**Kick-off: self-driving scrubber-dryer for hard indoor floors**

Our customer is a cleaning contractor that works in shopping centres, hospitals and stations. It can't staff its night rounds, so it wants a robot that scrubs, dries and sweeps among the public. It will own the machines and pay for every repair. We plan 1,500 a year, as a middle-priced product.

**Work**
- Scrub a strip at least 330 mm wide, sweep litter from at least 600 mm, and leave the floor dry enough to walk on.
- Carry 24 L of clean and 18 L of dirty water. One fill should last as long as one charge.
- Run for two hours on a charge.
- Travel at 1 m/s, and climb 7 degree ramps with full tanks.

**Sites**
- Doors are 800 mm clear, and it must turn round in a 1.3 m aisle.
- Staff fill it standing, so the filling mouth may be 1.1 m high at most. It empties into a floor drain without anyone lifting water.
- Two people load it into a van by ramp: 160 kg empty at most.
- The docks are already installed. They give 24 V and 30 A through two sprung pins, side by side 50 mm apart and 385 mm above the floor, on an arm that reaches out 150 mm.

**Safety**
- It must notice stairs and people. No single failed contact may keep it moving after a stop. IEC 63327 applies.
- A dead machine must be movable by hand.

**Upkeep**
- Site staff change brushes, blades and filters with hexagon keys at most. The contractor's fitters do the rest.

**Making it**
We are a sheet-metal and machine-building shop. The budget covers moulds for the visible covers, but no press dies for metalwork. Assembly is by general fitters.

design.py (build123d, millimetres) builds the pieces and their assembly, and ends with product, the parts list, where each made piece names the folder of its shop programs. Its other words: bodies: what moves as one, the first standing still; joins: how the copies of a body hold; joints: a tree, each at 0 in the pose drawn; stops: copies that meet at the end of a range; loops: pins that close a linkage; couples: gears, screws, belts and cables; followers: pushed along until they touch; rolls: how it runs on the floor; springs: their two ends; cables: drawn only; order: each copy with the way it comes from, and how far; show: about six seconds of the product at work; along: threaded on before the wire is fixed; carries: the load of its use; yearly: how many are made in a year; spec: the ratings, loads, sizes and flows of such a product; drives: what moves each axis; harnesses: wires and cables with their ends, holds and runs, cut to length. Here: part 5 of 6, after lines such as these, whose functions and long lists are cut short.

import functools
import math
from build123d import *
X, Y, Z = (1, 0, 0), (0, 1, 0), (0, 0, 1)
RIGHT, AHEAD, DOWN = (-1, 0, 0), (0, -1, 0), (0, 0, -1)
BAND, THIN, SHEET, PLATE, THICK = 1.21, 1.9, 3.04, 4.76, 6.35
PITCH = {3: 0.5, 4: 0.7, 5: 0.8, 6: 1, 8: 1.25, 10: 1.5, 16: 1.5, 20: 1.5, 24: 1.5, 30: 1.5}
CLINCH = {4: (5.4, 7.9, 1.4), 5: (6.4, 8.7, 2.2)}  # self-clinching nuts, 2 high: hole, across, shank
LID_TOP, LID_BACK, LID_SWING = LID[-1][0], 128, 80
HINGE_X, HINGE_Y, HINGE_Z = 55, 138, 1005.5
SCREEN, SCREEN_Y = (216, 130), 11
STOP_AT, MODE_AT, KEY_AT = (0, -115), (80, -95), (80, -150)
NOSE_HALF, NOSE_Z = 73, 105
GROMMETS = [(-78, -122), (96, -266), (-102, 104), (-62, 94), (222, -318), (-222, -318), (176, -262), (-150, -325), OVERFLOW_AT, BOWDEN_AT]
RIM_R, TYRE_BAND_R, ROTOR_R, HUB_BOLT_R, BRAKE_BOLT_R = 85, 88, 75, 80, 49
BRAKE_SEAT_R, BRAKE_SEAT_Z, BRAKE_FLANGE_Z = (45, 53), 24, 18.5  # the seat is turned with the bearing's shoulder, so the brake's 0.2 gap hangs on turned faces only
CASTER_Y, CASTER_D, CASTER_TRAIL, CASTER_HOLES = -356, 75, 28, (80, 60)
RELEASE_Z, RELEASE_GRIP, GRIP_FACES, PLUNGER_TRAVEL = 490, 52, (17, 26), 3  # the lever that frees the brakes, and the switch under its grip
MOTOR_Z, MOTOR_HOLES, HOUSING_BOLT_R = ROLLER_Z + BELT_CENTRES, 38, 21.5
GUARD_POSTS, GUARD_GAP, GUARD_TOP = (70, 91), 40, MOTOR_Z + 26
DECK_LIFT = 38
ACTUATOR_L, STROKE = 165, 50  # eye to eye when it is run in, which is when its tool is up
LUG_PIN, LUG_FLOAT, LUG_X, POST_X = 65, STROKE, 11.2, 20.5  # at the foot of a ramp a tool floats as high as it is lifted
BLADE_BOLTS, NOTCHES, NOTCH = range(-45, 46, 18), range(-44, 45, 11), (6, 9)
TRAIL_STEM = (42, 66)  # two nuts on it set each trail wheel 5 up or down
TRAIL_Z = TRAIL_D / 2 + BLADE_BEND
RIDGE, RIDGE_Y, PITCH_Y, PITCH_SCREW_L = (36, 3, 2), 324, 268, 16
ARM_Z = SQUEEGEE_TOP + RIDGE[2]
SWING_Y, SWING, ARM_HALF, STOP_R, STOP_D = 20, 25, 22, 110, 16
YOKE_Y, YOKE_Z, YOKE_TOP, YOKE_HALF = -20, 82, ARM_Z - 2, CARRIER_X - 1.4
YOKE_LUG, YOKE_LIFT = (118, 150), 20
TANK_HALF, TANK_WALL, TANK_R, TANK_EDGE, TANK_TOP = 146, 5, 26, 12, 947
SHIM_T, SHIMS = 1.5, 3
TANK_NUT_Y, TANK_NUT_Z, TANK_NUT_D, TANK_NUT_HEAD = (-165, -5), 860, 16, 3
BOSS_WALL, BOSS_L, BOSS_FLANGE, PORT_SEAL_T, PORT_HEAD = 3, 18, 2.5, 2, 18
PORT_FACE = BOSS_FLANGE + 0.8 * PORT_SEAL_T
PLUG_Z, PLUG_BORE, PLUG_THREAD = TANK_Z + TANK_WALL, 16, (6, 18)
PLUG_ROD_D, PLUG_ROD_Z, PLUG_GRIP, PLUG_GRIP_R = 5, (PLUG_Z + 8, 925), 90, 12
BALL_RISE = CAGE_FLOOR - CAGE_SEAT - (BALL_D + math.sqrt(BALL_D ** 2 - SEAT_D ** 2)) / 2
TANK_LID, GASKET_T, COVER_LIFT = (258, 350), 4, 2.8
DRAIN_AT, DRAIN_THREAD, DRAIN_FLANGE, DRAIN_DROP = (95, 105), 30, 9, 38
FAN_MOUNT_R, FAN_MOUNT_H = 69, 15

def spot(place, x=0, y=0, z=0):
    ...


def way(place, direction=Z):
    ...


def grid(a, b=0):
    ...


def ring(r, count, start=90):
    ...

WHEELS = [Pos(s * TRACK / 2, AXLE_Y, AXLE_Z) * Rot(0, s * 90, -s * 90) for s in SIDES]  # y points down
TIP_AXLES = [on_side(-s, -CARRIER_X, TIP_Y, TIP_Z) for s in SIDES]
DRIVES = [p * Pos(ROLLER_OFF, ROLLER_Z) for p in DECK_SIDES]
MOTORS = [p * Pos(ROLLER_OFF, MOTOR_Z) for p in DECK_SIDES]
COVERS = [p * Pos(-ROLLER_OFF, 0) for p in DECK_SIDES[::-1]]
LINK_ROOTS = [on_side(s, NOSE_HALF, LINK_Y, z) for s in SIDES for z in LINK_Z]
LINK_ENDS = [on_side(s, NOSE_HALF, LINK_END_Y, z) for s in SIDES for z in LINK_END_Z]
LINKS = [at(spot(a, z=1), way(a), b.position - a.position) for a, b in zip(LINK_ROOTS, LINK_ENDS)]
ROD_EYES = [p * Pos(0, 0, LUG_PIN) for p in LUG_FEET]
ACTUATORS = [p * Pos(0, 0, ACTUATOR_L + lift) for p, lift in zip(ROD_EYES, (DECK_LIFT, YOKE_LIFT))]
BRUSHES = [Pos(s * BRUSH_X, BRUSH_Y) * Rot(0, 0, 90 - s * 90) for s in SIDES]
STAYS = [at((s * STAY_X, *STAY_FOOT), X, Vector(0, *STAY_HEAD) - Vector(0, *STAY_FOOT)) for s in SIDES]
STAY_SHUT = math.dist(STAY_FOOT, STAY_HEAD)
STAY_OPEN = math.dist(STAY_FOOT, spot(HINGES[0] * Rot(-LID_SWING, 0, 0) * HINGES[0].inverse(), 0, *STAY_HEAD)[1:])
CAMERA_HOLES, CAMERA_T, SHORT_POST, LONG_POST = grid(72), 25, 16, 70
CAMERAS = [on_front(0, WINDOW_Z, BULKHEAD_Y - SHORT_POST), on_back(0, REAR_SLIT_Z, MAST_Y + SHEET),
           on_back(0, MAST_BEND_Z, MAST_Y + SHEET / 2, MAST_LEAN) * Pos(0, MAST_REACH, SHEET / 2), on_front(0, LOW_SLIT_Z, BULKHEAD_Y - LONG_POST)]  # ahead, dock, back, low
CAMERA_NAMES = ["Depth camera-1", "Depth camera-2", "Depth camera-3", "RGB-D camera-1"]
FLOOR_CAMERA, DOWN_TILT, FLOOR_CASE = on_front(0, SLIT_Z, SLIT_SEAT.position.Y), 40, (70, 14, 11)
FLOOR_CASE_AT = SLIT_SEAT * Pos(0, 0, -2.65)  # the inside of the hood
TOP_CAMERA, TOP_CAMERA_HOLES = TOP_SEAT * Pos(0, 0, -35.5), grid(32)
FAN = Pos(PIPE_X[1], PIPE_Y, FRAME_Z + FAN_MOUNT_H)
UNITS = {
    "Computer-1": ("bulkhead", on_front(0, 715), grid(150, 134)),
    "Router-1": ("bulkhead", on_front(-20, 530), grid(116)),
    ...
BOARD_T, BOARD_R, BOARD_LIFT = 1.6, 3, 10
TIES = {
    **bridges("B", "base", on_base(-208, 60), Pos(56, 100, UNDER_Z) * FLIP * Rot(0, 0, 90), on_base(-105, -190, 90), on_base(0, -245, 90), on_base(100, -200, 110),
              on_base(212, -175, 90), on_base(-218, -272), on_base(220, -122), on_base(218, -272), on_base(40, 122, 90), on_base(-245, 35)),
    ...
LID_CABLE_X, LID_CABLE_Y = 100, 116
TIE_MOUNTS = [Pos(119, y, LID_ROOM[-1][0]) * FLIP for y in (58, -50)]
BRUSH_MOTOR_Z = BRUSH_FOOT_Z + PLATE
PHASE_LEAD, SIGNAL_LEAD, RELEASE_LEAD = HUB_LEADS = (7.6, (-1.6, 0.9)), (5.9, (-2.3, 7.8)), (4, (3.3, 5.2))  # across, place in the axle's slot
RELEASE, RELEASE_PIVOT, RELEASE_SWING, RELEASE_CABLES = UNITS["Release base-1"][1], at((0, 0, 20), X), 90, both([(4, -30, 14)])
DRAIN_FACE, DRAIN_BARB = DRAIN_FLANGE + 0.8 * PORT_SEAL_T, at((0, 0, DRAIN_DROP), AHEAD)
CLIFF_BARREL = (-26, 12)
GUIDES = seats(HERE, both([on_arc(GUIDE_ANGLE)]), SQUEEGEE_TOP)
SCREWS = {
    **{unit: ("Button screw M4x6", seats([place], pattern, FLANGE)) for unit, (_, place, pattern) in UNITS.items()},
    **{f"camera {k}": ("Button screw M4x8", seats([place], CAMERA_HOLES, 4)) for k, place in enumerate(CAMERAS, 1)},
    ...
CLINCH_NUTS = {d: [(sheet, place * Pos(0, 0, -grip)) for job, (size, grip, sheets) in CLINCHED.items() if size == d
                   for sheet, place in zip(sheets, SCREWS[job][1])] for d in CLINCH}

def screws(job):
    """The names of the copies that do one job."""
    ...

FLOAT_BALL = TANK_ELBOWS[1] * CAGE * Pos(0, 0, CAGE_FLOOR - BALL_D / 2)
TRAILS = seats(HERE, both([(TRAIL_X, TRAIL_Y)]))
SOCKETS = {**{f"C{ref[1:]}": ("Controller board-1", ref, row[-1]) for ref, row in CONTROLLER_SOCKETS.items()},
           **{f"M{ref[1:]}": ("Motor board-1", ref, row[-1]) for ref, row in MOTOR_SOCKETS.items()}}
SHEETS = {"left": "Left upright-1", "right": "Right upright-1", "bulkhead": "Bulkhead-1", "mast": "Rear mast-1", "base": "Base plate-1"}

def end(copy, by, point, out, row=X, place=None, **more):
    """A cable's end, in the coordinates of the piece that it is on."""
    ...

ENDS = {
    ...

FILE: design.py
    **{f"camera {k}": end(CAMERA_NAMES[k - 1], "USB-C", (42 * s, 0, CAMERA_T / 2), (s, 0, 0), Z, CAMERAS[k - 1]) for k, s in enumerate((-1, 1, 1, 1), 1)},
    "floor camera": end("Floor camera-1", "USB-C", (FLOOR_CASE[0] / 2, 0, -7), X, Y, FLOOR_CASE_AT),
    "top camera": end("Top camera-1", "USB-C", (22, 0, 10), X, Z, TOP_CAMERA),
    "screen": end("Screen-1", "USB-C", (-SCREEN[0] / 2, 35, -10), RIGHT, Z, Pos(0, SCREEN_Y, LID_TOP), exit=Y),
    "stop": end("Stop button-1", "JST XH 4", (11, 0, -18), X, Y, Pos(*STOP_AT, LID_TOP)),
    "lever": end("Lever switch-1", "M8 4", (-34, 0, 14), RIGHT, Y),
    "mode": end("Mode button-1", "JST PH 2", (8, 0, -17), X, Y, Pos(*MODE_AT, LID_TOP)),
    "key": end("Key switch-1", "JST XH 2", (8, 0, -17), X, Y, Pos(*KEY_AT, LID_TOP)),
}

HOLDS = {
    **{name: {"tie": SHEETS[sheet], "at": spot(place, z={"B2": 6, "R1": 6, "R2": 6, "R16": 9}.get(name, 5)), "along": way(place, Y)} for name, (sheet, place) in TIES.items()},
    **{f"lid {k}": {"tie": f"Tie mount-{k}", "at": spot(place, z=6.5), "along": Y, "after": "@lid"} for k, place in enumerate(TIE_MOUNTS, 1)},
    "breakout": {"at": (-100, 92, 178), "along": (0, 0.4, 0.9)},
}


def wires(socket, to, size, amps, pins=None):
    """Wires from pins of a board's socket to the pins of one end, in the same order."""
    nets = SOCKETS[socket][2]
    colours = {"GND": "black", "+": "red", "-": "blue"}
    return [[nets[pin - 1], f"{socket}.{pin}", f"{to}.{k}", f"{size} " + next((c for mark, c in colours.items() if mark in nets[pin - 1]), ("white", "yellow")[pin % 2]), amps]
            for k, pin in enumerate(pins or range(1, len(nets) + 1), 1)]


def stop_chain(pin):
    """One channel of the stop circuit: from the board through a contact of the lever's switch and one of the stop button, and back."""
    feed, back = SOCKETS["C8"][2][pin - 1:pin + 1]
    return [[net, start, to, f"AWG24 silicone {colour}", 0.2] for net, start, to, colour in (
        (feed, f"C8.{pin}", f"lever.{pin}", "red"), (f"HOME{pin}", f"lever.{pin + 1}", f"stop.{pin}", "orange"), (back, f"C8.{pin + 1}", f"stop.{pin + 1}", "red"))]


def covered(cover, *via):
    return {"via": list(via), "cover": cover}


def harness(name, runs, *looms, cables=(), after="Motor board-1"):
    used = [item for run in runs for item in (run["via"] if isinstance(run, dict) else run) if isinstance(item, str)]
    return {"name": name, "after": after, "ends": {n: ENDS[n] for n in used if n in ENDS}, "holds": {n: HOLDS[n] for n in used if n in HOLDS},
            "runs": runs, "wires": sum(looms, []), "cables": list(cables)}


def lead(name, net, amps, *run):
    """What lies straight behind the main fuse is 16 mm2."""
    return harness(name, [list(run)], [[net, f"{run[0]}.1", f"{run[-1]}.1", f"16 mm2 silicone {'black' if net == 'GND' else 'red'}", amps]])


def cable(name, kind, *run, after="Motor board-1"):
    return harness(name, [list(run)], cables=[{**kind, "from": run[0], "to": run[-1]}], after=after)


MAIN_AMPS, TOOL_AMPS = 61, 32
USB, LAN = {"kind": "USB cable", "d": 3.6, "amps": 1.2}, {"kind": "Cat6", "d": 4}
TRANSFER, WATER, SPRAY, AIR = ({"kind": "PU hose", "d": d} for d in (16, 8, 6, 4))
HUB_CORES = [("BRAKE+", "orange", 0.4), ("BRAKE-", "brown", 0.4), ("+5V", "red", 0.1), ("GND", "black", 0.1),
             *[(net, "white", 0.01) for net in ("HALL_U", "HALL_V", "HALL_W", "ENC_A", "ENC_B")]]
HUB_CABLE = {"kind": "10x0.14 screened cable", "d": SIGNAL_LEAD[0], "cores": [[net, str(k), str(k), colour, amps] for k, (net, colour, amps) in enumerate(HUB_CORES, 1)]}


def wheel_harness(name, k, *runs):
    """The phases (12.5 A, 22 A at the peak) and the screened signals have a plug each."""
    phases = [[net, f"wheel {k}.{pin}", f"drive {k}.{pin}", f"AWG14 silicone {colour}", 12.5] for pin, (net, colour) in enumerate(zip("UVW", ("yellow", "green", "blue")), 1)]
    return harness(name, list(runs), phases, cables=[{**HUB_CABLE, "from": f"encoder {k}", "to": f"feedback {k}"}])


HARNESSES = [
    lead("Battery plus", "B+", MAIN_AMPS, "battery plus", 140, (-185, -2, 268), "fuse in"),
    lead("Battery minus", "GND", MAIN_AMPS, "battery minus", 120, (-175, -66, 302), "minus 2"),
    lead("Fuse to switch", "FUSED", MAIN_AMPS, "fuse out", 104, "B11", 125, "switch in"),
    lead("Switch to contactor", "SWITCHED", MAIN_AMPS, "switch out", 96, "B1", 300, (-222, -20, 300), (-216, -70, 420), "contactor in"),
    lead("Drive plus", "+24V", 25, "contactor out", 57, "drive plus"),
    lead("Drive minus", "GND", 25, "minus 1", 135, (-178, -48, 440), "drive minus"),
    lead("Logic feed", "SWITCHED", 4, "logic tap", 75, "logic in"),
    lead("Tool feed", "+24V", TOOL_AMPS, "tool tap", 103, "tool in"),
    harness("Tool supply", [["tool out", 265, (-208, 32, 478), (-228, -20, 575), "M1"], ["M1", 280, (-235, -85, 585), (-222, -108, 500), (-190, -102, 420), "minus 3"]],
            wires("M1", "minus 3", "6 mm2 silicone", TOOL_AMPS, [1]), wires("M1", "tool out", "6 mm2 silicone", TOOL_AMPS, [2])),
    harness("Charging", [["contact 1", 73, "N1"], ["contact 2", 64, "N1"], ["N1", 205, (45, 215, 275), (62, 160, 298), "charge port"]],
            [["CHARGE+", "contact 1.1", "charge port.2", "6 mm2 silicone red", 30], ["GND", "contact 2.1", "charge port.1", "6 mm2 silicone black", 30]], after="Battery-1"),
    wheel_harness("Left wheel", 1, ["wheel 1", 170, (112, 78, 155), "B2"], ["encoder 1", 185, (100, 80, 150), "B2"],
                  covered("sleeve", "B2", 365, (-20, 96, 185), (-60, 93, 222), (-105, 86, 268), (-156, 84, 300), "R1"), ["R1", 90, "drive 1"], ["R1", 95, "feedback 1"]),
    wheel_harness("Right wheel", 2, ["wheel 2", 115, (-108, 66, 125), "breakout"], ["encoder 2", 130, (-100, 66, 122), "breakout"],
                  covered("sleeve", "breakout", 240, (-102, 104, 222), (-128, 110, 272), (-158, 112, 303), "R2"), ["R2", 90, "drive 2"], ["R2", 95, "feedback 2"]),
    harness("Tools", [
        ["M3", 155, (-200, -125, 575), (-195, -170, 555), "R3"], ["M4", 130, (-192, -165, 568), "R3"], ["M5", 110, "R3"], ["M7", 100, "R3"], ["M8", 105, "R3"],
        covered("braid", "R3", 155, "R4", 150, (-154, -185, 285), "B3", 130, "B4", 115, "B5", 150, (155, -180, 268), "B6"),
        covered("sleeve", "R4", 185, (-200, -215, 255), "B7", 138, (-222, -314, 232), (-222, -320, 212), "brush 2"),
        ["B3", 240, (-80, -150, 245), (-78, -122, 222), (-90, -128, 160), "roller 2"], ["B3", 145, (-62, -168, 295), "lift 1"],
        ["B4", 260, (75, -260, 245), (96, -266, 222), (97, -256, 160), "roller 1"],
        ["B6", 150, (225, -140, 280), "pump 2"], covered("sleeve", "B6", 80, (236, -160, 234), "B8", 255, (215, -20, 245), "pump 1"), ["B6", 255, (238, -190, 280), (228, -222, 400), "valve"],
        covered("sleeve", "B6", 120, (238, -205, 234), "B9", 133, (218, -312, 232), (220, -322, 212), "brush 1")],
        wires("M3", "roller 1", "AWG18 silicone", 7.4), wires("M4", "roller 2", "AWG18 silicone", 7.4), wires("M5", "lift 1", "AWG22 silicone", 1.3),
        wires("M7", "pump 1", "AWG22", 1.3, [1, 2]), wires("M7", "pump 2", "AWG22", 1.3, [3, 4]), wires("M7", "valve", "AWG22", 0.3, [5, 6]),
        # The left brush's leads are crossed, so the two turn against each other and both sweep inward
        wires("M8", "brush 1", "AWG22", 1.1, [2, 1]), wires("M8", "brush 2", "AWG22", 1.1, [3, 4])),
    harness("Fan and squeegee", [
        ["M2", 90, "R5"], ["M6", 85, "R5"], covered("braid", "R5", 110, "R6", 105, (-155, 156, 635), "R7", 260, "R8"), ["R8", 85, "fan"],
        covered("sleeve", "R8", 250, (-135, 124, 290), (-60, 118, 258), "B10", 110, (72, 150, 255), "lift 2")],
        wires("M2", "fan", "AWG16 silicone", 12), wires("M6", "lift 2", "AWG22 silicone", 1.3)),
    harness("Drive bus", [covered("twisted", "M10", 85, "drive data")], wires("M10", "drive data", "AWG24", 0.05)),
    harness("Logic supply", [
        ["C1", 75, "F1"], ["C2", 60, "F1"], ["C3", 65, "F1"], covered("braid", "F1", 105, (-162, -289, 400), "R9"),
        ["R9", 115, (-180, -185, 390), "minus 4"], ["R9", 175, (-182, -185, 415), "coil"], ["R9", 190, (-180, -203, 430), (-186, -200, 500), "logic out"],
        covered("twisted", "R9", 110, (-166, -212, 425), "R10", 185, (-188, -244, 600), "M9")],
        wires("C1", "minus 4", "AWG16", 4, [1]), wires("C1", "logic out", "AWG16", 4, [2]), wires("C2", "coil", "AWG22", 0.2), wires("C3", "M9", "AWG24", 0.2)),
    harness("Battery bus", [covered("twisted", "C13", 90, "F2", 245, (48, -284, 233), (52, -245, 256), "battery data")], wires("C13", "battery data", "AWG24", 0.05)),
    harness("Left front", [["C10", 100, "F3", 85, "cliff 1"], ["F3", 100, "bumper"]], wires("C10", "cliff 1", "AWG24", 0.05, [1, 2, 3]), wires("C10", "bumper", "AWG24", 0.01, [4, 5])),
    harness("Right front", [["C11", 100, "F4", 85, "cliff 2"], covered("sleeve", "F4", 235, (-149, -323, 235), (-150, -330, 200), (-152, -375, 180), (-150, -400, 170), "light")],
            wires("C11", "cliff 2", "AWG24", 0.05, [1, 2, 3]), wires("C11", "light", "AWG24", 0.25, [4, 5])),
    harness("Lidar supply", [covered("twisted", "C12", 118, "lidar supply")], wires("C12", "lidar supply", "AWG24", 0.35)),
    harness("Router supply", [covered("twisted", "C6", 70, "router supply")], wires("C6", "router supply", "AWG24", 0.45)),
    harness("Sonars", [["C7", 55, "F5"], covered("sleeve", "F5", 165, (45, -335, 500), "sonar 1"), covered("sleeve", "F5", 190, (-30, -340, 490), "sonar 2")],
            wires("C7", "sonar 1", "AWG26", 0.02, [1, 2, 3, 4]), wires("C7", "sonar 2", "AWG26", 0.02, [5, 6, 7, 8])),
    harness("Side sonars", [["C14", 70, "F14"], covered("sleeve", "F14", 180, (160, -312, 500), "sonar 3"),
                            covered("sleeve", "F14", 230, (70, -325, 500), (0, -330, 475), "F15", 175, (-140, -315, 480), "sonar 4")],
            wires("C14", "sonar 3", "AWG26", 0.02, [1, 2, 3, 4]), wires("C14", "sonar 4", "AWG26", 0.02, [5, 6, 7, 8])),
    harness("Computer", [["C4", 95, "F6"], ["C5", 110, "F6"], covered("braid", "F6", 135, "F7"), ["F7", 65, "PC supply"], ["F7", 115, (-128, -304, 670), "PC link"]],
            wires("C4", "PC supply", "AWG20", 2.5), wires("C5", "PC link", "AWG24", 0.01)),
    harness("Floats and buttons", [
        ["C8", 100, "F8"], ["C9", 125, "F8"], covered("braid", "F8", 165, "F9", 170, (161, -290, 720), "L1", 125, "L2", 110, "L6", 110, "L3", 180, (155, 156, 760), "L4"),
        ["L2", 155, (210, -128, 680), "float 2"], ["L3", 180, (200, 100, 800), "float 1"], covered("sleeve", "L1", 150, "L7", 85, "lever"),
        covered("braid", "L4", 245, (120, 150, 940), (LID_CABLE_X + 8, LID_CABLE_Y, 998), "lid 1", 108, "lid 2"),
        ["lid 2", 165, (95, -118, 998), "stop"], ["lid 2", 65, "mode"], ["lid 2", 120, (118, -125, 1000), "key"]],
        stop_chain(1), stop_chain(3), wires("C8", "mode", "AWG24 silicone", 0.01, [5, 6]), wires("C8", "key", "AWG24 silicone", 0.01, [7, 8]),
        wires("C9", "float 1", "AWG24", 0.01, [1, 2]), wires("C9", "float 2", "AWG24", 0.01, [3, 4])),
    harness("Screen and rear cameras", [
        ["USB 5", 130, (-160, -292, 722), "R11"], ["USB 6", 140, (-162, -292, 740), "R11"], ["USB 7", 150, (-168, -300, 735), "R11"], ["R11", 175, "R12", 180, "R13"],
        ["R13", 220, (-145, 200, 690), (-95, 248, 655), "camera 2"], ["R13", 275, (-140, 200, 712), (-60, 252, 722), "N2", 145, (-90, 222, 835), "camera 3"],
        ["R13", 200, (-156, 160, 735), (-146, 150, 785), "R14", 240, (-118, 152, 940), (-LID_CABLE_X - 10, LID_CABLE_Y, 998), "screen"]],
        cables=[{**USB, "from": "USB 5", "to": "camera 2"}, {**USB, "from": "USB 6", "to": "screen"}, {**USB, "from": "USB 7", "to": "camera 3"}]),
    cable("Front camera", USB, "USB 1", 140, (-92, -310, 880), "camera 1"),
    cable("Floor camera", USB, "USB 2", 230, (72, -305, 880), (105, -312, 900), (112, -322, 870), "floor camera"),
    cable("Low camera", USB, "USB 3", 145, (132, -335, 640), "camera 4"),
    cable("Top camera", USB, "USB 4", 95, "F10", 195, (115, -288, 925), "top camera"),
    cable("Lidar data", LAN, "lidar data", 292, (30, -348, 400), "F11", 80, "PC lidar"),
    cable("Router data", LAN, "router data", 48, "PC router"),
    harness("Sound", [covered("twisted", "speaker", 135, "R15", 195, (-190, -275, 385), (-160, -308, 420), "F12", 105, "F13", 140, (-95, -318, 605), "PC sound")],
            [["SOUND+", "speaker.1", "PC sound.1", "AWG24 red", 0.8], ["SOUND-", "speaker.2", "PC sound.2", "AWG24 blue", 0.8]]),
    cable("Waste suction", WATER, "strainer 1", 100, "pump 1 in", after="Water valve-1"),
    cable("Recycling line", WATER, "pump 1 out", 225, (170, -34, 560), "L5", 285, (172, -60, 685), (180, -170, 705), "union", after="Water valve-1"),
    cable("Filter feed", WATER, "union inside", 34, "filter", after="Water valve-1"),
    cable("Transfer line", TRANSFER, "transfer 2", 240, (-85, -160, 415), (-128, -140, 405), (-142, -95, 392),
          "R16", 190, (-143, 55, 392), (-128, 95, 406), "transfer 1", after="@clean tank"),
    cable("Clean suction", WATER, "strainer 2", 63, "pump 2 in", after="Water valve-1"),
    cable("Dosing line", WATER, "pump 2 out", 49, "valve in", after="Water valve-1"),
    cable("Spray line", SPRAY, "valve out", 510, (200, -250, 545), (205, -275, 500), (180, -264, 330), (176, -262, 222), "spray", after="Water valve-1"),
    cable("Bumper air line", AIR, "edge switch", 295, (196, -322, 285), (224, -314, 222), (226, -308, 180), (262, -298, 115), "edge"),
    cable("Cushion air line", AIR, "cushion switch", 310, (195, -338, 285), (216, -322, 222), (198, -345, 186), (170, -395, 182), "cushion"),
]

# ---- Pieces

def each(piece, *numbers):
    return [f"{piece}-{k}" for k in numbers]


def upto(piece, last, first=1):
    return each(piece, *range(first, last + 1))


def one_each(k, *pieces):
    return [f"{piece}-{k}" for piece in pieces]


def clinch_nuts(*sheets):
    """The nuts in these sheets, with their places."""
    return {f"Clinch nut M{d}-{k}": place for d, nuts in CLINCH_NUTS.items() for k, (sheet, place) in enumerate(nuts, 1) if sheet in sheets}


def made(material, finish, *names, **more):
    return {name: {"folder": name.lower().replace(" ", "_"), "material": material, "finish": finish, **more} for name in names}


def bought(what, material, finish, grams, *threads, **more):
    return {"bought": what, "material": material, "finish": finish, "grams": grams, **({"threads": sum(threads, [])} if threads else {}), **more}


def thread(d, z0, z1, pattern=((0, 0),), male=False, pitch=None):
    return [{"male": male, "d": d, "pitch": pitch or PITCH[d], "from": [*p, z0], "to": [*p, z1]} for p in pattern]


def stud(d, z0, z1, pitch=None):
    return thread(d, z0, z1, male=True, pitch=pitch)


def hex_post(d, length):
    return bought(f"hexagon spacer M{d} x {length}, male-female", "steel", "zinc steel", round(length * d * d / 50), stud(d, 0, -5), thread(d, length, length - 8))


WHITE, GREY, BLACK, STAINLESS = "#ecebe7 plastic", "#6d7078 plastic", "black plastic", "stainless steel"
HUB_MOTOR = "frameless outer-rotor BLDC motor 150 x 36, 24 V 300 W, with Hall sensors"
HUB_BRAKE = "spring-applied brake 24 V 10 W, 16 N m, with hand release by Bowden cable"
RELEASE_LEVER = "self-locking hand lever for two Bowden cables"
LEVER_SWITCH = "sealed interlock switch with sprung plunger, two contacts, 24 V 2 A, with M8 socket"
SHUT_OFF = "ball float shut-off 40 with raised head and demister screen"
TYRE = "press-on tyre 200 x 50 x 170, polyurethane bonded to a steel band"
CASTER = "swivel castor 75 x 32, polyurethane, 120 kg"
TRAIL_CASTER = "fixed castor 35 x 17 with M8 x 24 stem"
ROLLER_MOTOR = "sealed brushless DC motor with built-in electronics, 24 V 7.4 A, 150 W at 2400 rpm"
BRUSH_MOTOR = "sealed DC gear motor 24 V 25 W, 30:1, 120 rpm"
ACTUATOR = "self-locking linear actuator 24 V 30 W, 500 N, stroke 50, with end switches"
VACUUM_MOTOR = "bypass vacuum motor 24 V 280 W with outlet horn"
HINGE = "torque hinge 3 N m"
STAY = "telescopic lid stay 238 to 346, with riveted bracket"

PIECES = {
    **made("mild steel S235", "black paint", "Base plate", "Wheel carrier", "Cross member", "Nose", "Brush bracket", "Actuator post", "Rear mast", "Battery tray",
           "Front beam", "Brush post", "Cover strut"),
    **made("mild steel S235", "zinc steel", "Left upright", "Right upright", "Nut plate", "Bulkhead", "Tank shelf", "Body bracket", "Battery strap", "Battery bar",
           "Cliff bracket", "Hose bracket"),
    **made("stainless steel 304", STAINLESS, "Deck hood", "Tray rail", "Deck bracket", "Deck side", "End cover", "Belt guard", "Lift link", "Lift lug", "Spray bar",
           "Squeegee yoke", "Squeegee arm", "Inner band", "Outer band", "Filter bracket", "Plug rod", "Deck spring", "Swing spring"),
    **made("stainless steel 303", STAINLESS, "Axle sleeve", "Roller shaft", "Idler stub", "Rod pin", "Post pin"),
    **made("steel C45", "blackened steel", "Wheel axle"),
    **made("mild steel S235", "dark grey paint", "Handle"),
    **made("aluminium A356", "aluminium", "Wheel hub", "Hub cap"),
    **made("aluminium A380", "black paint", "Squeegee body"),
    **made("aluminium 6061-T6", "black anodised aluminium", "Bearing housing", "Brush hub", "Handle post", "Handle plug"),
    **made("brass C360", "nickel", "Dock contact"),
    **made("PP", WHITE, "Body"),
    **made("PC-ABS", WHITE, "Hatch", "Sonar horn"),
    **made("PC-ABS", GREY, "Hood", "Lid"),
    **made("ABS", GREY, "Bumper", "Left cover", "Right cover", "Rear skirt"),
    **made("ABS", "dark grey plastic", "Tank cover"),
    **made("HDPE", "#55585e plastic", "Clean tank", "Waste tank"),
    **made("PP", BLACK, "Debris tray"),
    **made("PVC", "grey plastic", "Riser pipe", "Overflow pipe", "Overflow spout"),
    **made("ABS", BLACK, "Clean shim", "Waste shim"),
    **made("acetal (POM)", BLACK, "Cover spool", "Spring seat", "Roller driver", "Idler hub", "Wear pad", "Dock block"),
    **made("acrylic", "#0c0d10 plastic", "Window pane", "Slit pane", "Small pane"),
    **made("rubber NR", "#8e2432 rubber", "Inner blade", "Outer blade"),
    **made("FR4", "green plastic", "Controller board", "Motor board"),
    **made("foam", "black rubber", "Tank gasket", "Well gasket", "End seal"),
    "Grommet": bought("rubber grommet 22 x 28", "rubber EPDM", "black rubber", 4),
    "Hatch pull": bought("self-adhesive finger pull 76 x 14", "TPE", BLACK, 9),
    "Magnet": {"bought": "MAGNET 10x3"},
    "Light strip": bought("blue LED strip in a diffuser sleeve 20 x 4, self-adhesive, 24 V 6 W", "PVC", "#2a86ff plastic", 70),
    "Air bumper": bought("pneumatic safety edge 11 x 10 with hose nipple", "rubber EPDM", "black rubber", 70),
    "Air cushion": bought("pneumatic safety edge 28 x 41, 200 long, with hose nipple", "rubber EPDM", "black rubber", 90),
    "Left edge": bought("rubber edge profile 11 x 10", "rubber EPDM", "black rubber", 35),
    "Right edge": bought("rubber edge profile 11 x 10, right", "rubber EPDM", "black rubber", 35),
    "Sonar": bought("ultrasonic head 18 mm, 5 V 0.1 W", "ABS", WHITE, 12),
    "Pane seal": bought("square-section ring 24 x 1.6", "rubber EPDM", "black rubber", 0.3),
    "Window seal": bought("square-section ring 53 x 1.6", "rubber EPDM", "black rubber", 0.5),
    "Lens seal": bought("glazing ring 12.6 x 15.8 x 1", "rubber EPDM", "black rubber", 0.1),
    "Lens glass": bought("tinted cover glass 13 x 1", "glass", "#0c0d10 plastic", 0.3),
    "Hinge foot": bought(HINGE, "zinc", "dark grey paint", 26),
    "Hinge leaf": bought(HINGE, "zinc", "dark grey paint", 16),
    "Hinge pin": bought(HINGE, "steel", "steel", 7),
    "Stay sleeve": bought(STAY, "brass", "nickel", 90),
    "Stay bar": bought(STAY, "stainless steel 304", STAINLESS, 38),
    "Stay bracket": bought(STAY, "stainless steel 304", STAINLESS, 22),
    "Stay spacer": bought("spacer 8 x 12 x 8", "PA6", BLACK, 0.6),
    "Insert": {"bought": "INSERT M3x4"},
    **{f"Clinch nut M{d}": bought(f"self-clinching nut M{d}, hardened stainless", "steel", STAINLESS, 1, thread(d, -2, shank)) for d, (*_, shank) in CLINCH.items()},
    "Weld nut": bought("weld nut DIN 929 M6", "steel", "zinc steel", 3, thread(6, 0, 5)),
    "Jam nut": {"bought": "ISO4035 M6", "finish": STAINLESS},
    "Lock nut": {"bought": "ISO7040 M8", "finish": STAINLESS},
    "Strap pad": bought("self-adhesive foam pad 70 x 18", "foam", "black rubber", 1),
    "Battery buffer": bought("rubber buffer 20 x 27 with M4 stud", "rubber NR", "black rubber", 12, stud(4, 0, SHEET)),
    "Potting": bought("neutral-cure silicone potting", "silicone", "grey rubber", 1),
    "Axle nut": {"bought": "ISO4035 M24x1.5"},
    "Axle washer": bought("wedge-locking washer pair 25.3 x 39 x 3.4", "steel", "zinc steel", 18),
    "Wheel stator": bought(HUB_MOTOR, "steel", "copper", 2100),
    "Wheel rotor": bought(HUB_MOTOR, "steel", "blackened steel", 830),
    "Brake magnet": bought(HUB_BRAKE, "steel", "zinc steel", 600),
    "Brake rotor": bought(HUB_BRAKE, "steel", "blackened steel", 300, thread(4, BRAKE_SEAT_Z, BRAKE_FLANGE_Z, ring(BRAKE_BOLT_R, 3))),
    "Release base": bought(RELEASE_LEVER, "zinc", "black paint", 120),
    "Release lever": bought(RELEASE_LEVER, "PA6-GF30", "red plastic", 15),
    "Lever switch": bought(LEVER_SWITCH, "PBT-GF30", "yellow plastic", 30),
    "Switch plunger": bought(LEVER_SWITCH, "stainless steel 303", STAINLESS, 2),
    "Encoder head": bought("magnetic encoder read head 5 V 0.2 W, 4096 counts", "PBT-GF30", "green plastic", 5),
    "Encoder ring": bought("magnetic pole ring 61 x 80 x 5", "steel", "dark grey paint", 60),
    "Wheel bearing inner": {"bought": "BEARING 6204"},
    "Wheel bearing outer": {"bought": "BEARING 6204"},
    "Cap bearing inner": {"bought": "BEARING 6005"},
    "Cap bearing outer": {"bought": "BEARING 6005"},
    "Lip seal": bought("shaft seal DIN 3760 30 x 40 x 7", "rubber NBR", "black rubber", 9),
    "Tyre": bought(TYRE, "TPU", "dark grey rubber", 400),
    "Tyre band": bought(TYRE, "steel", "blackened steel", 640),
    "Caster plate": bought(CASTER, "steel", "zinc steel", 380),
    "Caster fork": bought(CASTER, "steel", "zinc steel", 330),
    "Caster wheel": bought(CASTER, "PA6", "dark grey rubber", 190),
    "Anti-tip wheel": bought("nylon wheel 50 x 16, 100 kg", "PA6", BLACK, 28),
    "Anti-tip screw": bought("shoulder screw ISO 7379 12 x 16, M10", "stainless steel 304", STAINLESS, 40, stud(10, 0, -16)),
    "Anti-tip nut": {"bought": "ISO4035 M10", "finish": STAINLESS},
    "Spray elbow": bought("swivel elbow M8 with thread sealant, for 6 mm tube", "brass", "nickel", 18, stud(8, 0, -8)),
    "Spray plug": bought("screw plug M8 with thread sealant", "brass", "nickel", 5, stud(8, 0, -8)),
    # The rollers' bearings are the stainless 2RS kind
    "Roller bearing inner": {"bought": "BEARING 6001"},
    "Roller bearing outer": {"bought": "BEARING 6001"},
    "Bore clip": bought("circlip DIN 472 28 x 1.2", "stainless spring steel 301", STAINLESS, 2, flexible=True),
    "Roller pulley": bought("timing pulley HTD 5M, 30 teeth, D bore 12", "aluminium", "aluminium", 60),
    "Motor pulley": bought("timing pulley HTD 5M, 12 teeth, D bore 8", "aluminium", "aluminium", 10),
    "Pulley washer": bought("wide washer 4.3 x 15 x 1.2", "stainless steel 304", STAINLESS, 1.5),
    "Roller belt": bought("timing belt HTD 305-5M-9", "rubber CR", "black rubber", 10),
    "Roller brush": bought("roller brush 72 x 370, nylon bristles", "PA6", "#2b4f9e plastic", 520),
    "Roller motor": bought(ROLLER_MOTOR, "steel", "black paint", 1950, thread(4, 0, -9, grid(MOTOR_HOLES, MOTOR_HOLES))),
    "Roller motor shaft": bought(ROLLER_MOTOR, "steel", "steel", 20),
    "Latch button": bought("push-button index plunger M6, pin 3", "stainless steel 303", STAINLESS, 12, stud(6, 0, -SHEET)),
    "Bush": bought("polymer flange bush 8 x 10 x 5.5", "acetal (POM)", "#d9c873 plastic", 0.4),
    "Pivot screw": bought("shoulder screw ISO 7379 8 x 6, M6 with locking patch", "stainless steel 304", STAINLESS, 10, stud(6, 0, -9.5)),
    "Swing screw": bought("shoulder screw ISO 7379 8 x 8, M6 with locking patch", "stainless steel 304", STAINLESS, 11, stud(6, 0, -9.5)),
    "Guide screw": bought("shoulder screw ISO 7379 8 x 16, M6 with locking patch", "stainless steel 304", STAINLESS, 14, stud(6, 0, -9.5)),

    "Actuator case": bought(ACTUATOR, "aluminium", "aluminium", 720),
    "Actuator rod": bought(ACTUATOR, "stainless steel 304", STAINLESS, 160),
    "E-clip": {"bought": "DIN6799 6"},
    "Brush motor": bought(BRUSH_MOTOR, "steel", "black paint", 480, thread(4, 0, 8, grid(0, 30))),
    "Brush motor shaft": bought(BRUSH_MOTOR, "steel", "steel", 20),
    "Set screw": {"bought": "ISO4026 M4x8"},
    "Side brush": bought("side brush 205, nylon tufts", "PA6", BLACK, 130),
    "Swing stop": bought("buffer 16 x 8 with M6 stud", "PA6", BLACK, 5, stud(6, 0, -8)),
    "Long anchor": bought("spring anchor M5 x 26", "stainless steel 303", STAINLESS, 6, stud(5, 0, -PLATE)),
    "Short anchor": bought("spring anchor M5 x 19", "stainless steel 303", STAINLESS, 5, stud(5, 0, -PLATE)),
    "Blade bolt": {"bought": "ISO7380 M5x60", "finish": STAINLESS},
    "Blade nut": {"bought": "DIN466 M5", "finish": STAINLESS},
    "Star knob": bought("star knob 34 with M6 x 16 stud", "PA6-GF30", "yellow plastic", 16, stud(6, 0, -16)),
    "Guide wheel": bought("non-marking guide wheel 65 x 16", "PA6", BLACK, 49),
    "Trail fork": bought(TRAIL_CASTER, "stainless steel 304", STAINLESS, 50, stud(8, *TRAIL_STEM)),
    "Trail wheel": bought(TRAIL_CASTER, "PA6", "grey rubber", 16),
    "Trail nut": {"bought": "ISO4035 M8", "finish": STAINLESS},
    "Pitch screw": {"bought": f"ISO4026 M6x{PITCH_SCREW_L}", "finish": STAINLESS},
    "Nut": {"bought": "ISO4032 M6", "finish": STAINLESS},
    "Wide washer": bought("heavy washer DIN 7349 6.4 x 17 x 3", "stainless steel 304", STAINLESS, 5),
    "Lug nut": bought("nut M6 with captive conical spring washer", "stainless steel 304", STAINLESS, 3, thread(6, 0, 6.5)),
    "Suction cuff": bought("hose cuff 35, 45 degrees", "rubber EPDM", "black rubber", 25),
    "Tank nut": bought("spin-weld boss with blind M8 brass insert", "HDPE", BLACK, 12, thread(8, TANK_NUT_HEAD, -14)),
    "Tank pad": bought("foam washer 9 x 28", "foam", "black rubber", 0.5),
    "Tank washer": bought("wide washer DIN 440 9 x 28 x 3", "stainless steel 304", STAINLESS, 13),
    "Cover nut": bought("closed rivet nut M6", "stainless steel 304", STAINLESS, 7, thread(6, COVER_LIFT, -14)),
    "Tank boss": bought("spin-weld boss M20 x 1.5", "HDPE", BLACK, 6, thread(20, BOSS_FLANGE, -BOSS_L)),
    "Drain boss": bought("spin-weld boss M30 x 1.5", "HDPE", BLACK, 8, thread(DRAIN_THREAD, DRAIN_FLANGE, -TANK_WALL)),
    "Port seal": bought("flat seal 20 x 30 x 2", "rubber EPDM", "black rubber", 1),
    "Drain seal": bought("flat seal 30 x 40 x 2", "rubber EPDM", "black rubber", 1),
    "Pipe seal": bought("tank wall seal 40 x 48", "rubber EPDM", "black rubber", 11),
    "Hose clamp": bought("ear clamp 31 x 9", "stainless steel 304", STAINLESS, 5),
    "Floor seal": bought("tank wall seal 20 x 28", "rubber EPDM", "black rubber", 6),
    "Tank plug": bought("drain plug 16 with M5 insert", "rubber EPDM", "black rubber", 10, thread(PLUG_ROD_D, *PLUG_THREAD[::-1])),
    "Transfer elbow": bought("swivel elbow M30 x 1.5, push-in for 16 mm tube", "PP", BLACK, 40, stud(DRAIN_THREAD, DRAIN_FACE, -TANK_WALL)),
    "Overflow elbow": bought("rubber elbow for 20 mm pipe", "rubber EPDM", "black rubber", 15),
    "Fan cuff": bought("hose cuff 40 x 55", "rubber EPDM", "black rubber", 28),
    "Cuff clamp": bought("ear clamp 46 x 9", "stainless steel 304", STAINLESS, 7),
    "Strainer": bought("tank strainer M20 x 1.5, steel mesh, with swivel elbow", "stainless steel 304", STAINLESS, 90, stud(20, PORT_FACE, -BOSS_L)),
    "Float switch": bought("side float switch M20 x 1.5, 24 V 0.1 A, with M8 socket", "PP", "white plastic", 25, stud(20, PORT_FACE, -BOSS_L)),
    "Tank union": bought("swivel elbow M20 x 1.5, push-in at both ends", "acetal (POM)", "white plastic", 25, stud(20, PORT_FACE, -BOSS_L)),
    "Drain spigot": bought("swivel elbow M30 x 1.5 with 25 mm barb", "PP", BLACK, 45, stud(DRAIN_THREAD, DRAIN_FACE, -TANK_WALL)),
    "Drain hose": bought("stretch drain hose 25 with cap", "rubber EPDM", "black rubber", 190, flexible=True),
    "Hose clip": bought("hose clip 31", "PA6", BLACK, 8),
    "Filter head": bought("filter head for 5 inch cartridges", "PP", BLACK, 150, thread(4, 0, 9, grid(0, 44)), stud(76, 26, 42, 3)),
    "Filter cartridge": bought("filter cartridge 63 x 127, 50 and 30 micron", "PP", "white plastic", 70),
    "Filter bowl": bought("ribbed filter bowl 5 inch", "SAN", "#4f86c6 plastic", 190, thread(76, 26, 44, pitch=3)),
    "Filter nipple": bought("push-in stem 10 x 48", "acetal (POM)", "blue plastic", 2),
    "Filter elbow": bought("stem elbow 10 for 8 mm tube", "acetal (POM)", "white plastic", 7),
    "Tank elbow": bought("push-in tank elbow 40 with seal", "PVC", "grey plastic", 95),
    "Filter bag": bought("mesh filter bag with draw cord", "fabric", "white fabric", 30),
    "Float cage": bought(SHUT_OFF, "PP", BLACK, 110),
    "Float ball": bought(SHUT_OFF, "PP", "white plastic", 14),
    "Silencer": bought("exhaust silencer 32, foam-lined, with side-outlet diffuser", "PVC", "grey plastic", 90),
    "Pipe clip": bought("pipe clip 40", "PA6", BLACK, 14),
    "Vacuum motor": bought(VACUUM_MOTOR, "steel", "zinc steel", 1500),
    "Vacuum impeller": bought(VACUUM_MOTOR, "aluminium", "aluminium", 200),
    "Fan mount": bought("rubber mount 15 x 15, M5", "rubber NR", "black rubber", 9, stud(5, -FAN_MOUNT_H, -FAN_MOUNT_H - 6), thread(5, 0, -7)),
    "Pump": bought("diaphragm pump 24 V 30 W, 2 L/min", "PP", BLACK, 650),
    "Water valve": bought("solenoid valve 24 V 6 W, normally closed", "PA6", "blue plastic", 130),
    "Battery": bought("LiFePO4 battery 24 V 60 Ah with 100 A BMS protection, thermistor, CAN, key switch input, and a fused charge port that is dead until docked", "steel", "#27408b paint", 15000),
    "Main fuse": bought("fuse 80 A 32 V in a sealed through-panel holder with M6 studs", "PA6-GF30", BLACK, 110),
    "Logic breaker": bought("resettable fuse (thermal circuit breaker, resets when the key is off) 10 A 32 V, M6 studs", "PA6-GF30", BLACK, 90),
    "Tool breaker": bought("resettable fuse (thermal circuit breaker, resets when the key is off) 40 A 32 V, M6 studs", "PA6-GF30", BLACK, 90),
    "Minus bar": bought("bus bar 100 A, four M6 studs", "PA6-GF30", BLACK, 110),
    "Main switch": bought("battery switch 48 V 100 A", "PA6-GF30", "red plastic", 150),
    "Contactor": bought("DC contactor 100 A, coil 24 V 4 W", "PA6-GF30", BLACK, 330),
    "Traction drive": bought("two-channel servo drive 24 V, 2 x 30 A peak, brake outputs, safe torque off, brake chopper with resistor at 31 V, CAN", "aluminium", "black anodised aluminium", 750),
    "Computer": bought("fanless navigation computer 24 V 45 W", "aluminium", "aluminium", 1600),
    "Router": bought("4G and WLAN router 12 V 5 W", "steel", "black paint", 250),
    "Loudspeaker": bought("boxed loudspeaker 8 ohm 5 W", "ABS", BLACK, 110),
    "Lidar": bought("2D lidar 12 V 4 W, Ethernet", "PC", BLACK, 250),
    "Bumper switch": bought("air-wave pressure switch with two inlets, 24 V 0.1 A", "ABS", BLACK, 35),
    "Cliff sensor": bought("laser distance sensor M12 x 1, range 2 m, 5 V 0.4 W", "brass", "nickel", 22, stud(12, *CLIFF_BARREL[::-1], 1)),
    "Sensor nut": bought("panel nut M12 x 1", "brass", "nickel", 4, thread(12, 0, 4, pitch=1)),
    "Floor camera": bought("slim depth camera with its lens bar set 40 degrees down, USB 5 V 2 W, with adhesive gasket", "aluminium", "black anodised aluminium", 25),
    "Top camera": bought("wide-angle camera USB 5 V 1 W", "aluminium", "black anodised aluminium", 25),
    "Depth camera": bought("depth camera USB 5 V 2 W", "aluminium", "black anodised aluminium", 75),
    "RGB-D camera": bought("depth camera with colour lens, USB 5 V 3 W", "aluminium", "black anodised aluminium", 90),
    "Screen": bought("10 inch touch screen, USB-C 5 V 6 W, with adhesive gasket", "PC", "#15181d plastic", 480),
    "Stop button": bought("emergency stop button 22 mm, two NC contacts, 24 V 2 A", "PA6", "red plastic", 30, stud(22, 0, -12, 1)),
    "Tie mount": bought("self-adhesive cable tie mount 13 x 13", "PA6", "white plastic", 0.3),
    "Stop nut": bought("panel nut M22 x 1", "PA6", BLACK, 2, thread(22, 0, 4, pitch=1)),
    "Mode nut": bought("panel nut M16 x 1", "PA6", BLACK, 1, thread(16, 0, 4, pitch=1)),
    "Mode button": bought("push button 16 mm, 24 V 1 A", "PA6", "dark grey plastic", 10, stud(16, 0, -12, 1)),
    "Key switch": bought("key switch 16 mm, 24 V 1 A, key comes out on and off", "zinc", "nickel", 25, stud(16, 0, -12, 1)),
    "Guard post": hex_post(4, GUARD_GAP),
    "Board post": hex_post(3, BOARD_LIFT),
    "Short camera post": hex_post(4, SHORT_POST),
    "Long camera post": hex_post(4, LONG_POST),
    **{name: {"bought": name.replace("Button screw", "ISO7380").replace("Cap screw", "ISO4762"), "finish": STAINLESS} for name, _ in SCREWS.values()},
}

# ---- What moves

HANDS, ROLLERS, TOOLS = {1: "left", 2: "right"}, {1: "rear", 2: "front"}, {1: "deck", 2: "squeegee"}
LINK_NAMES = [f"{hand} {level} link" for hand in HANDS.values() for level in ("lower", "upper")]
LIFTS = {"deck": DECK_LIFT, "squeegee": YOKE_LIFT}

BODIES = {
    "frame": ["Base plate-1"],
    **{f"{hand} wheel": one_each(k, "Wheel hub", "Hub cap", "Tyre", "Tyre band", "Wheel rotor", "Brake rotor", "Encoder ring", "Lip seal")
       + one_each(k, "Wheel bearing outer", "Cap bearing outer") + screws(f"hub cap {k}") + screws(f"brake {k}") for k, hand in HANDS.items()},
    "caster fork": ["Caster fork-1"],
    "caster wheel": ["Caster wheel-1"],
    **{f"{hand} anti-tip wheel": [f"Anti-tip wheel-{k}"] for k, hand in HANDS.items()},
    **{name: [f"Lift link-{k}"] + each("Bush", k, k + 4) for k, name in enumerate(LINK_NAMES, 1)},
    "deck": one_each(1, "Deck hood", "Tray rail", "Deck bracket", "Spray bar", "Spray elbow", "Spray plug") + upto("Pivot screw", 8, 5)
    + upto("Guard post", 4) + upto("Roller bearing outer", 4) + each("Roller bearing inner", 5, 6) + screws("lower seats")
    + upto("Jam nut", 8, 5) + list(clinch_nuts("Deck hood-1", *upto("Deck side", 2)))
    + [name for k in ROLLERS for name in one_each(k, "Deck side", "Debris tray", "Bearing housing", "Bore clip", "Roller belt", "Roller motor", "Belt guard",
                                                  "End cover", "Latch button", "Idler stub", "Lift lug", "Spring seat", "Deck spring")]
    + [name for k in ROLLERS for job in ("housing", "roller motor", "guard", "stub", "end cover") for name in screws(f"{job} {k}")],
    **{f"{which} roller": one_each(k, "Roller shaft", "Roller driver", "Roller pulley", "Pulley washer", "Roller brush", "Idler hub")
       + each("Roller bearing inner", k, k + 2) + each("Roller bearing outer", k + 4) + screws(f"driver {k}") + screws(f"pulley {k}") for k, which in ROLLERS.items()},
    **{f"{which} roller motor": one_each(k, "Roller motor shaft", "Motor pulley") for k, which in ROLLERS.items()},
    **{f"{tool} actuator": [f"Actuator case-{k}"] for k, tool in TOOLS.items()},
    **{f"{tool} rod": one_each(k, "Actuator rod", "Rod pin", "E-clip") for k, tool in TOOLS.items()},
    **{f"{tool} slider": each("Bush", 10 + 2 * k, 11 + 2 * k) for k, tool in TOOLS.items()},
    **{f"{hand} brush": one_each(k, "Brush motor shaft", "Brush hub", "Set screw", "Side brush") + screws(f"side brush {k}") for k, hand in HANDS.items()},
    "yoke": one_each(1, "Squeegee yoke", "Wear pad", "Swing screw") + ["Jam nut-9"] + each("Lift lug", 3, 4)
    + each("Bush", 9, 10) + upto("Swing stop", 2) + upto("Long anchor", 2) + upto("Swing spring", 2),
    "squeegee": one_each(1, "Squeegee arm", "Squeegee body", "Inner blade", "Outer blade", "Inner band", "Outer band", "Suction cuff", "Pitch screw") + ["Bush-11", "Jam nut-10"]
    + upto("Blade bolt", len(BLADE_BOLTS)) + upto("Blade nut", len(BLADE_BOLTS)) + upto("Trail nut", 4)
    + [name for k in HANDS for name in one_each(k, "Short anchor", "Star knob", "Guide screw", "Trail fork", "End seal")],
    **{f"{hand} guide wheel": [f"Guide wheel-{k}"] for k, hand in HANDS.items()},
    **{f"{hand} trail wheel": [f"Trail wheel-{k}"] for k, hand in HANDS.items()},
    "fan": ["Vacuum impeller-1"],
    "float ball": ["Float ball-1"],
    "brake release": ["Release lever-1"],
    "switch plunger": ["Switch plunger-1"],
    "lid": one_each(1, "Lid", "Screen", "Stop button", "Mode button", "Key switch", "Stop nut") + upto("Mode nut", 2) + upto("Hinge leaf", 2) + upto("Stay bracket", 2)
    + upto("Insert", 12, 5) + upto("Tie mount", 2) + screws("hinge leaves") + screws("stays"),
    **{f"{hand} stay {part}": [f"Stay {part}-{k}"] for k, hand in HANDS.items() for part in ("sleeve", "bar")},
}


def hinge(name, on, point, axis=X, moves=None, **more):
    return {"name": name, "type": "hinge", "on": on, "moves": moves or name, "at": point, "axis": axis, **more}


def float_slot(k, on, **more):
    return {"name": f"{TOOLS[k]} float", "type": "slide", "on": on, "moves": f"{TOOLS[k]} slider", "at": spot(ROD_EYES[k - 1]), "axis": DOWN,
            "range": [0, LUG_FLOAT], "holds_by": "load", **more}


JOINTS = [
    *[hinge(f"{hand} wheel", "frame", spot(WHEELS[k - 1])) for k, hand in HANDS.items()],
    hinge("caster swivel", "frame", (0, CASTER_Y, NOSE_Z - 11), Z, "caster fork"),
    hinge("caster wheel", "caster fork", (0, CASTER_Y + CASTER_TRAIL, CASTER_D / 2)),
    *[hinge(f"{hand} anti-tip wheel", "frame", spot(TIP_AXLES[k - 1], z=8)) for k, hand in HANDS.items()],
    *[hinge(name, "frame", spot(root, z=3)) for name, root in zip(LINK_NAMES, LINK_ROOTS)],
    hinge("deck pivot", LINK_NAMES[0], spot(LINK_ENDS[0], z=3), moves="deck"),
    hinge("yoke", "frame", (0, YOKE_Y, YOKE_Z)),
    *[hinge(f"{tool} actuator", "frame", spot(ACTUATORS[k - 1])) for k, tool in TOOLS.items()],
    # Each lift runs from one end switch of its actuator to the other, and carries its tool while the pin is at the top of the lugs' slots.
    # At 0 the tool meets a level floor; below that the pin runs down the slots
    *[{"name": f"{tool} lift", "type": "slide", "on": f"{tool} actuator", "moves": f"{tool} rod", "at": spot(ACTUATORS[k - 1], z=-100), "axis": Z,
       "range": [LIFTS[tool] - STROKE, LIFTS[tool]], "after": {f"{tool} float": 0}} for k, tool in TOOLS.items()],
    float_slot(1, "deck"),
    float_slot(2, "yoke", after={"squeegee lift": YOKE_LIFT - STROKE}),
    *[hinge(f"{which} roller", "deck", spot(DRIVES[k - 1], z=11)) for k, which in ROLLERS.items()],
    *[hinge(f"{which} roller motor", "deck", spot(MOTORS[k - 1])) for k, which in ROLLERS.items()],
    *[hinge(f"{hand} brush", "frame", spot(BRUSHES[k - 1], z=BRUSH_MOTOR_Z), Z) for k, hand in HANDS.items()],
    hinge("squeegee swing", "yoke", (0, SWING_Y, ARM_Z + 2), Z, "squeegee", range=[-SWING, SWING]),
    *[hinge(f"{hand} guide wheel", "squeegee", spot(GUIDES[k - 1], z=8), Z) for k, hand in HANDS.items()],
    *[hinge(f"{hand} trail wheel", "squeegee", spot(TRAILS[k - 1], z=TRAIL_Z)) for k, hand in HANDS.items()],
    hinge("fan", "frame", spot(FAN, z=80), Z),
    {"name": "float ball", "type": "slide", "on": "frame", "moves": "float ball", "at": spot(FLOAT_BALL), "axis": Z, "range": [0, BALL_RISE], "holds_by": "load"},
    hinge("brake release", "frame", spot(RELEASE * RELEASE_PIVOT), Y, range=[0, RELEASE_SWING], holds_by=["Release base-1", "Release lever-1"]),
    {"name": "switch plunger", "type": "slide", "on": "frame", "moves": "switch plunger", "at": spot(UNITS["Lever switch-1"][1], z=10), "axis": X, "range": [0, PLUNGER_TRAVEL]},
    hinge("lid", "frame", (0, HINGE_Y, HINGE_Z), RIGHT, range=[0, LID_SWING], holds_by=["Hinge pin-1", "Hinge leaf-1"]),
    *[hinge(f"{hand} stay sleeve", "frame", spot(STAYS[k - 1])) for k, hand in HANDS.items()],
    *[{"name": f"{hand} stay bar", "type": "slide", "on": f"{hand} stay sleeve", "moves": f"{hand} stay bar", "at": spot(STAYS[k - 1], 100), "axis": way(STAYS[k - 1], X),
       "range": [0, STAY_OPEN - STAY_SHUT]} for k, hand in HANDS.items()],
]


def drive(joint, k, fixed, moving, rated, peak, speed, brake=False):
    return {"joint": joint, "by": one_each(k, fixed, moving), "rated": rated, "peak": peak, "speed": speed, "brake": brake}


DRIVEN = [
    *[drive(f"{hand} wheel", k, "Wheel stator", "Wheel rotor", 17, 30, 690, True) for k, hand in HANDS.items()],
    *[drive(f"{which} roller", k, "Roller motor", "Roller motor shaft", 1.4, 3.5, 5760) for k, which in ROLLERS.items()],
    *[drive(f"{hand} brush", k, "Brush motor", "Brush motor shaft", 1, 3, 720) for k, hand in HANDS.items()],
    *[drive(f"{tool} lift", k, "Actuator case", "Actuator rod", 500, 700, 10, True) for k, tool in TOOLS.items()],
    drive("fan", 1, "Vacuum motor", "Vacuum impeller", 0.13, 0.3, 96000),
]

# ---- Joins


def join(how, host, *others):
    return [[other, host, how] for other in others]


JOINS = [
    # MIG fillets on the frame, TIG on the stainless pieces, spot welds on the tray rail, spin welds on the tanks' bosses
    *join("weld", "Base plate-1", *upto("Wheel carrier", 2), *upto("Cover strut", 4), *upto("Actuator post", 4), *one_each(1, "Cross member", "Nose", "Rear mast", "Battery tray")),
    *join("weld", "Cross member-1", *upto("Wheel carrier", 2)),
    *join("weld", "Front beam-1", "Nose-1", *upto("Brush post", 2)),
    *join("weld", "Left upright-1", "Nut plate-1", "Weld nut-1"),
    *join("weld", "Right upright-1", "Nut plate-2", "Weld nut-2"),
    *join("weld", "Deck hood-1", *upto("Deck side", 2), *one_each(1, "Tray rail", "Deck bracket", "Spray bar")),
    *join("weld", "Deck bracket-1", *each("Lift lug", 1, 2)),
    *join("weld", "Squeegee yoke-1", *each("Lift lug", 3, 4)),
    *join("weld", "Waste tank-1", *upto("Drain boss", 2), *upto("Tank boss", 2), *each("Tank nut", 3, 4)),
    *join("weld", "Clean tank-1", "Drain boss-3", *upto("Tank boss", 5, 3), *each("Tank nut", 1, 2)),
    # The sheet flows into each clinch nut's groove, which is not drawn
    *[[f"Clinch nut M{d}-{k}", sheet, "crimp"] for d, nuts in CLINCH_NUTS.items() for k, (sheet, _) in enumerate(nuts, 1)],
    *[j for k in (1, 2) for j in (
        *join("weld", f"Brush post-{k}", f"Brush bracket-{k}"),
        *join("press", f"Wheel axle-{k}", f"Wheel bearing inner-{k}", f"Cap bearing inner-{k}"),
        *join("press", f"Wheel hub-{k}", f"Wheel bearing outer-{k}", f"Tyre band-{k}"),
        *join("glue", f"Tyre band-{k}", f"Tyre-{k}"),
        *join("press", f"Hub cap-{k}", f"Cap bearing outer-{k}", f"Lip seal-{k}"),
        *join("glue", f"Wheel hub-{k}", f"Wheel rotor-{k}"),
        *join("glue", f"Wheel axle-{k}", f"Potting-{k}"),
        *join("glue", f"Battery strap-{k}", f"Strap pad-{k}"),
        *join("press", f"Pipe seal-{k}", f"Tank elbow-{k}"),
        *join("glue", f"Hub cap-{k}", f"Encoder ring-{k}"),
        *join("glue", f"Wheel stator-{k}", f"Encoder head-{k}"),
        *join("press", f"Bearing housing-{k}", *each("Roller bearing outer", k, k + 2)),
        *join("snap", f"Bearing housing-{k}", f"Bore clip-{k}"),
        *join("press", f"Roller shaft-{k}", *each("Roller bearing inner", k, k + 2)),
        *join("press", f"Idler stub-{k}", f"Roller bearing inner-{k + 4}"),
        *join("press", f"Idler hub-{k}", f"Roller bearing outer-{k + 4}"),
        *join("press", f"Roller motor shaft-{k}", f"Motor pulley-{k}"),
        *join("glue", f"Tank elbow-{k}", f"Riser pipe-{k}"))],
    *join("glue", "Vacuum motor-1", "Silencer-1"),
    *join("press", "Tank elbow-2", "Float cage-1"),
    *[j for k in range(1, 5) for j in join("press", f"Lift link-{k}", *each("Bush", k, k + 4))],
    *[[*one_each(k, "Sonar", "Sonar horn"), "glue"] for k in range(1, 5)],
    *join("press", "Squeegee yoke-1", *each("Bush", 9, 10)),
    *join("press", "Squeegee arm-1", "Bush-11"),
    *join("press", "Squeegee body-1", "Suction cuff-1"),
    *join("glue", "Squeegee body-1", *upto("End seal", 2)),
    *join("rests", "Tray rail-1", *upto("Debris tray", 2)),  # each is kept from sliding out by its pip
    *join("snap", "Base plate-1", *upto("Grommet", len(GROMMETS))),
    *[[cover, f"Cover spool-{k}", "snap"] for cover, spools in
      (("Bumper-1", (1, 2, 3, 4)), ("Left cover-1", (5, 7)), ("Right cover-1", (6, 8)), ("Rear skirt-1", (9, 10, 11, 12))) for k in spools],
    *join("glue", "Bumper-1", "Light strip-1", "Air bumper-1"),
    *join("glue", "Front beam-1", "Air cushion-1"),
    *join("glue", "Left cover-1", "Left edge-1"),
    *join("glue", "Right cover-1", "Right edge-1"),
    *join("snap", "Body-1", *upto("Sonar horn", 4)),
    *join("press", "Body-1", *upto("Pane seal", 2), "Lens seal-1", "Window seal-1"),
    *join("press", "Window seal-1", "Window pane-2"),
    *[[*one_each(k, "Small pane", "Pane seal"), "press"] for k in (1, 2)],
    *join("press", "Lens seal-1", "Lens glass-1"),
    *join("glue", "Hood-1", "Window pane-1", "Slit pane-1", "Lens glass-2", "Floor camera-1", "Well gasket-1"),
    # The knurled inserts are pressed in hot
    *join("press", "Hood-1", *upto("Insert", 4)),
    *join("press", "Lid-1", *upto("Insert", 12, 5)),
    *join("glue", "Lid-1", "Screen-1", *upto("Tie mount", 2)),
    *join("glue", "Hatch-1", "Hatch pull-1", *upto("Magnet", 2)),
    *join("magnet", "Hose bracket-1", *upto("Magnet", 2)),
    *join("crimp", "Hood-1", *upto("Cover nut", 2)),
    *join("press", "Waste tank-1", *upto("Pipe seal", 2)),
    *join("press", "Floor seal-1", "Clean tank-1", "Overflow pipe-1"),
    *join("press", "Transfer elbow-2", "Tank plug-1"),
    *join("press", "Fan cuff-1", "Vacuum motor-1", "Riser pipe-2"),
    *join("crimp", "Fan cuff-1", *upto("Cuff clamp", 2)),
    *[[above, below, "glue"] for stack in (upto("Clean shim", SHIMS), upto("Waste shim", SHIMS)) for above, below in zip(stack, ["Tank shelf-1", *stack])],
    # Push-in stems: the collet and O-ring of each port hold them
    *join("press", "Filter head-1", "Filter elbow-1", "Filter nipple-1"),
    *join("press", "Filter head-2", "Filter nipple-1"),
    *join("press", "Tank union-1", "Filter elbow-2"),
    *join("press", "Overflow elbow-1", "Overflow pipe-1", "Overflow spout-1"),
    *join("press", "Overflow elbow-2", "Overflow spout-1"),
    *join("press", "Drain spigot-1", "Drain hose-1"),
    *join("crimp", "Drain hose-1", "Hose clamp-1"),
    *join("tie", "Tank elbow-1", "Filter bag-1"),
    *join("glue", "Tank cover-1", "Tank gasket-1"),
]

# ---- Order of assembly


def put(names, direction=None, travel=60, **more):
    return {"put": [names] if isinstance(names, str) else names, **({"from": direction, "travel": travel} if direction else {}), **more}


def fasten(*jobs):
    """The screws of these jobs, one step for each way from which they come."""
    steps = {}
    for job in jobs:
        length = int(SCREWS[job][0].split("x")[-1])
        for name, place in zip(screws(job), SCREWS[job][1]):
            steps.setdefault((tuple(round(v, 4) + 0.0 for v in way(place)), length + 4), []).append(name)
    return [put(names, *how) for how, names in steps.items()]


def mount(*units):
    return [step for unit in units for step in (put(unit, way(UNITS[unit][1])), *fasten(unit))]


def group(name, steps, direction=None, travel=60, **more):
    return [{"group": name, "steps": steps}, put("@" + name, direction, travel, **more)]


def clinched(sheet):
    return [put(sheet), *[put(nut, way(place, DOWN), 8) for nut, place in clinch_nuts(sheet).items()]]


def bearing(kind, k):
    return one_each(k, f"{kind} bearing inner", f"{kind} bearing outer")


def wheel_steps(k):
    out, inward = way(WHEELS[k - 1]), way(WHEELS[k - 1], DOWN)
    return [*group(f"hub drive {k}", [
        put(f"Wheel axle-{k}"),
        put(one_each(k, "Brake magnet", "Brake rotor"), inward, 100),
        put(f"Wheel stator-{k}", inward, 100),
        put(f"Encoder head-{k}", inward),
        *group(f"hub {k}", [put(f"Wheel hub-{k}"), put(one_each(k, "Tyre", "Tyre band"), inward), put(bearing("Wheel", k), inward), put(f"Wheel rotor-{k}", inward)], out, 70),
        *fasten(f"brake {k}"),
        *group(f"cap {k}", [put(f"Hub cap-{k}"), put(f"Lip seal-{k}", out), put(bearing("Cap", k), out), put(f"Encoder ring-{k}", out)], inward, 70),
        *fasten(f"hub cap {k}"),
        put(f"Axle sleeve-{k}", inward), put(f"Potting-{k}", in_place="poured"),
    ], DOWN, 160), put(f"Axle washer-{k}", inward, 30), put(f"Axle nut-{k}", inward, 30)]


def roller_drive_steps(k):
    out, inward = way(DRIVES[k - 1]), way(DRIVES[k - 1], DOWN)
    return [
        *group(f"spindle {k}", [put(f"Bearing housing-{k}"), put(bearing("Roller", k), inward), put(bearing("Roller", k + 2), inward),
                                put(f"Bore clip-{k}", inward), put(f"Roller shaft-{k}", inward)], out),
        *fasten(f"housing {k}"),
        put(f"Roller driver-{k}", inward, 30), *fasten(f"driver {k}"),
        put(f"Roller pulley-{k}", out), put(f"Pulley washer-{k}", out), *fasten(f"pulley {k}"),
        *group(f"roller motor {k}", [put(one_each(k, "Roller motor", "Roller motor shaft")), put(f"Motor pulley-{k}", out)], Z, 80),
        # The belt is looped on with the motor low in its slots, and tensioned by raising it
        put(f"Roller belt-{k}", in_place="wound"), *fasten(f"roller motor {k}"),
        put(each("Guard post", 2 * k - 1, 2 * k), out), put(f"Belt guard-{k}", out), *fasten(f"guard {k}"),
    ]


def roller_steps(k):
    out, inward = way(COVERS[k - 1]), way(COVERS[k - 1], DOWN)
    return [
        put(f"Roller brush-{k}", out, 450),
        *group(f"end cover {k}", [put(f"Idler hub-{k}"), put(bearing("Roller", k + 4), out), put(f"Idler stub-{k}", out), put(f"End cover-{k}", out),
                                  *fasten(f"stub {k}"), put(f"Latch button-{k}", out)], out),
        *fasten(f"end cover {k}"),
    ]


def link_steps(k):
    out, inward = way(LINKS[k - 1]), way(LINKS[k - 1], DOWN)
    return [*group(f"link {k}", [put(f"Lift link-{k}"), put(each("Bush", k, k + 4), inward)], out),
            put(f"Pivot screw-{k + 4}", out, 20), put(f"Jam nut-{k + 4}", inward, 10)]
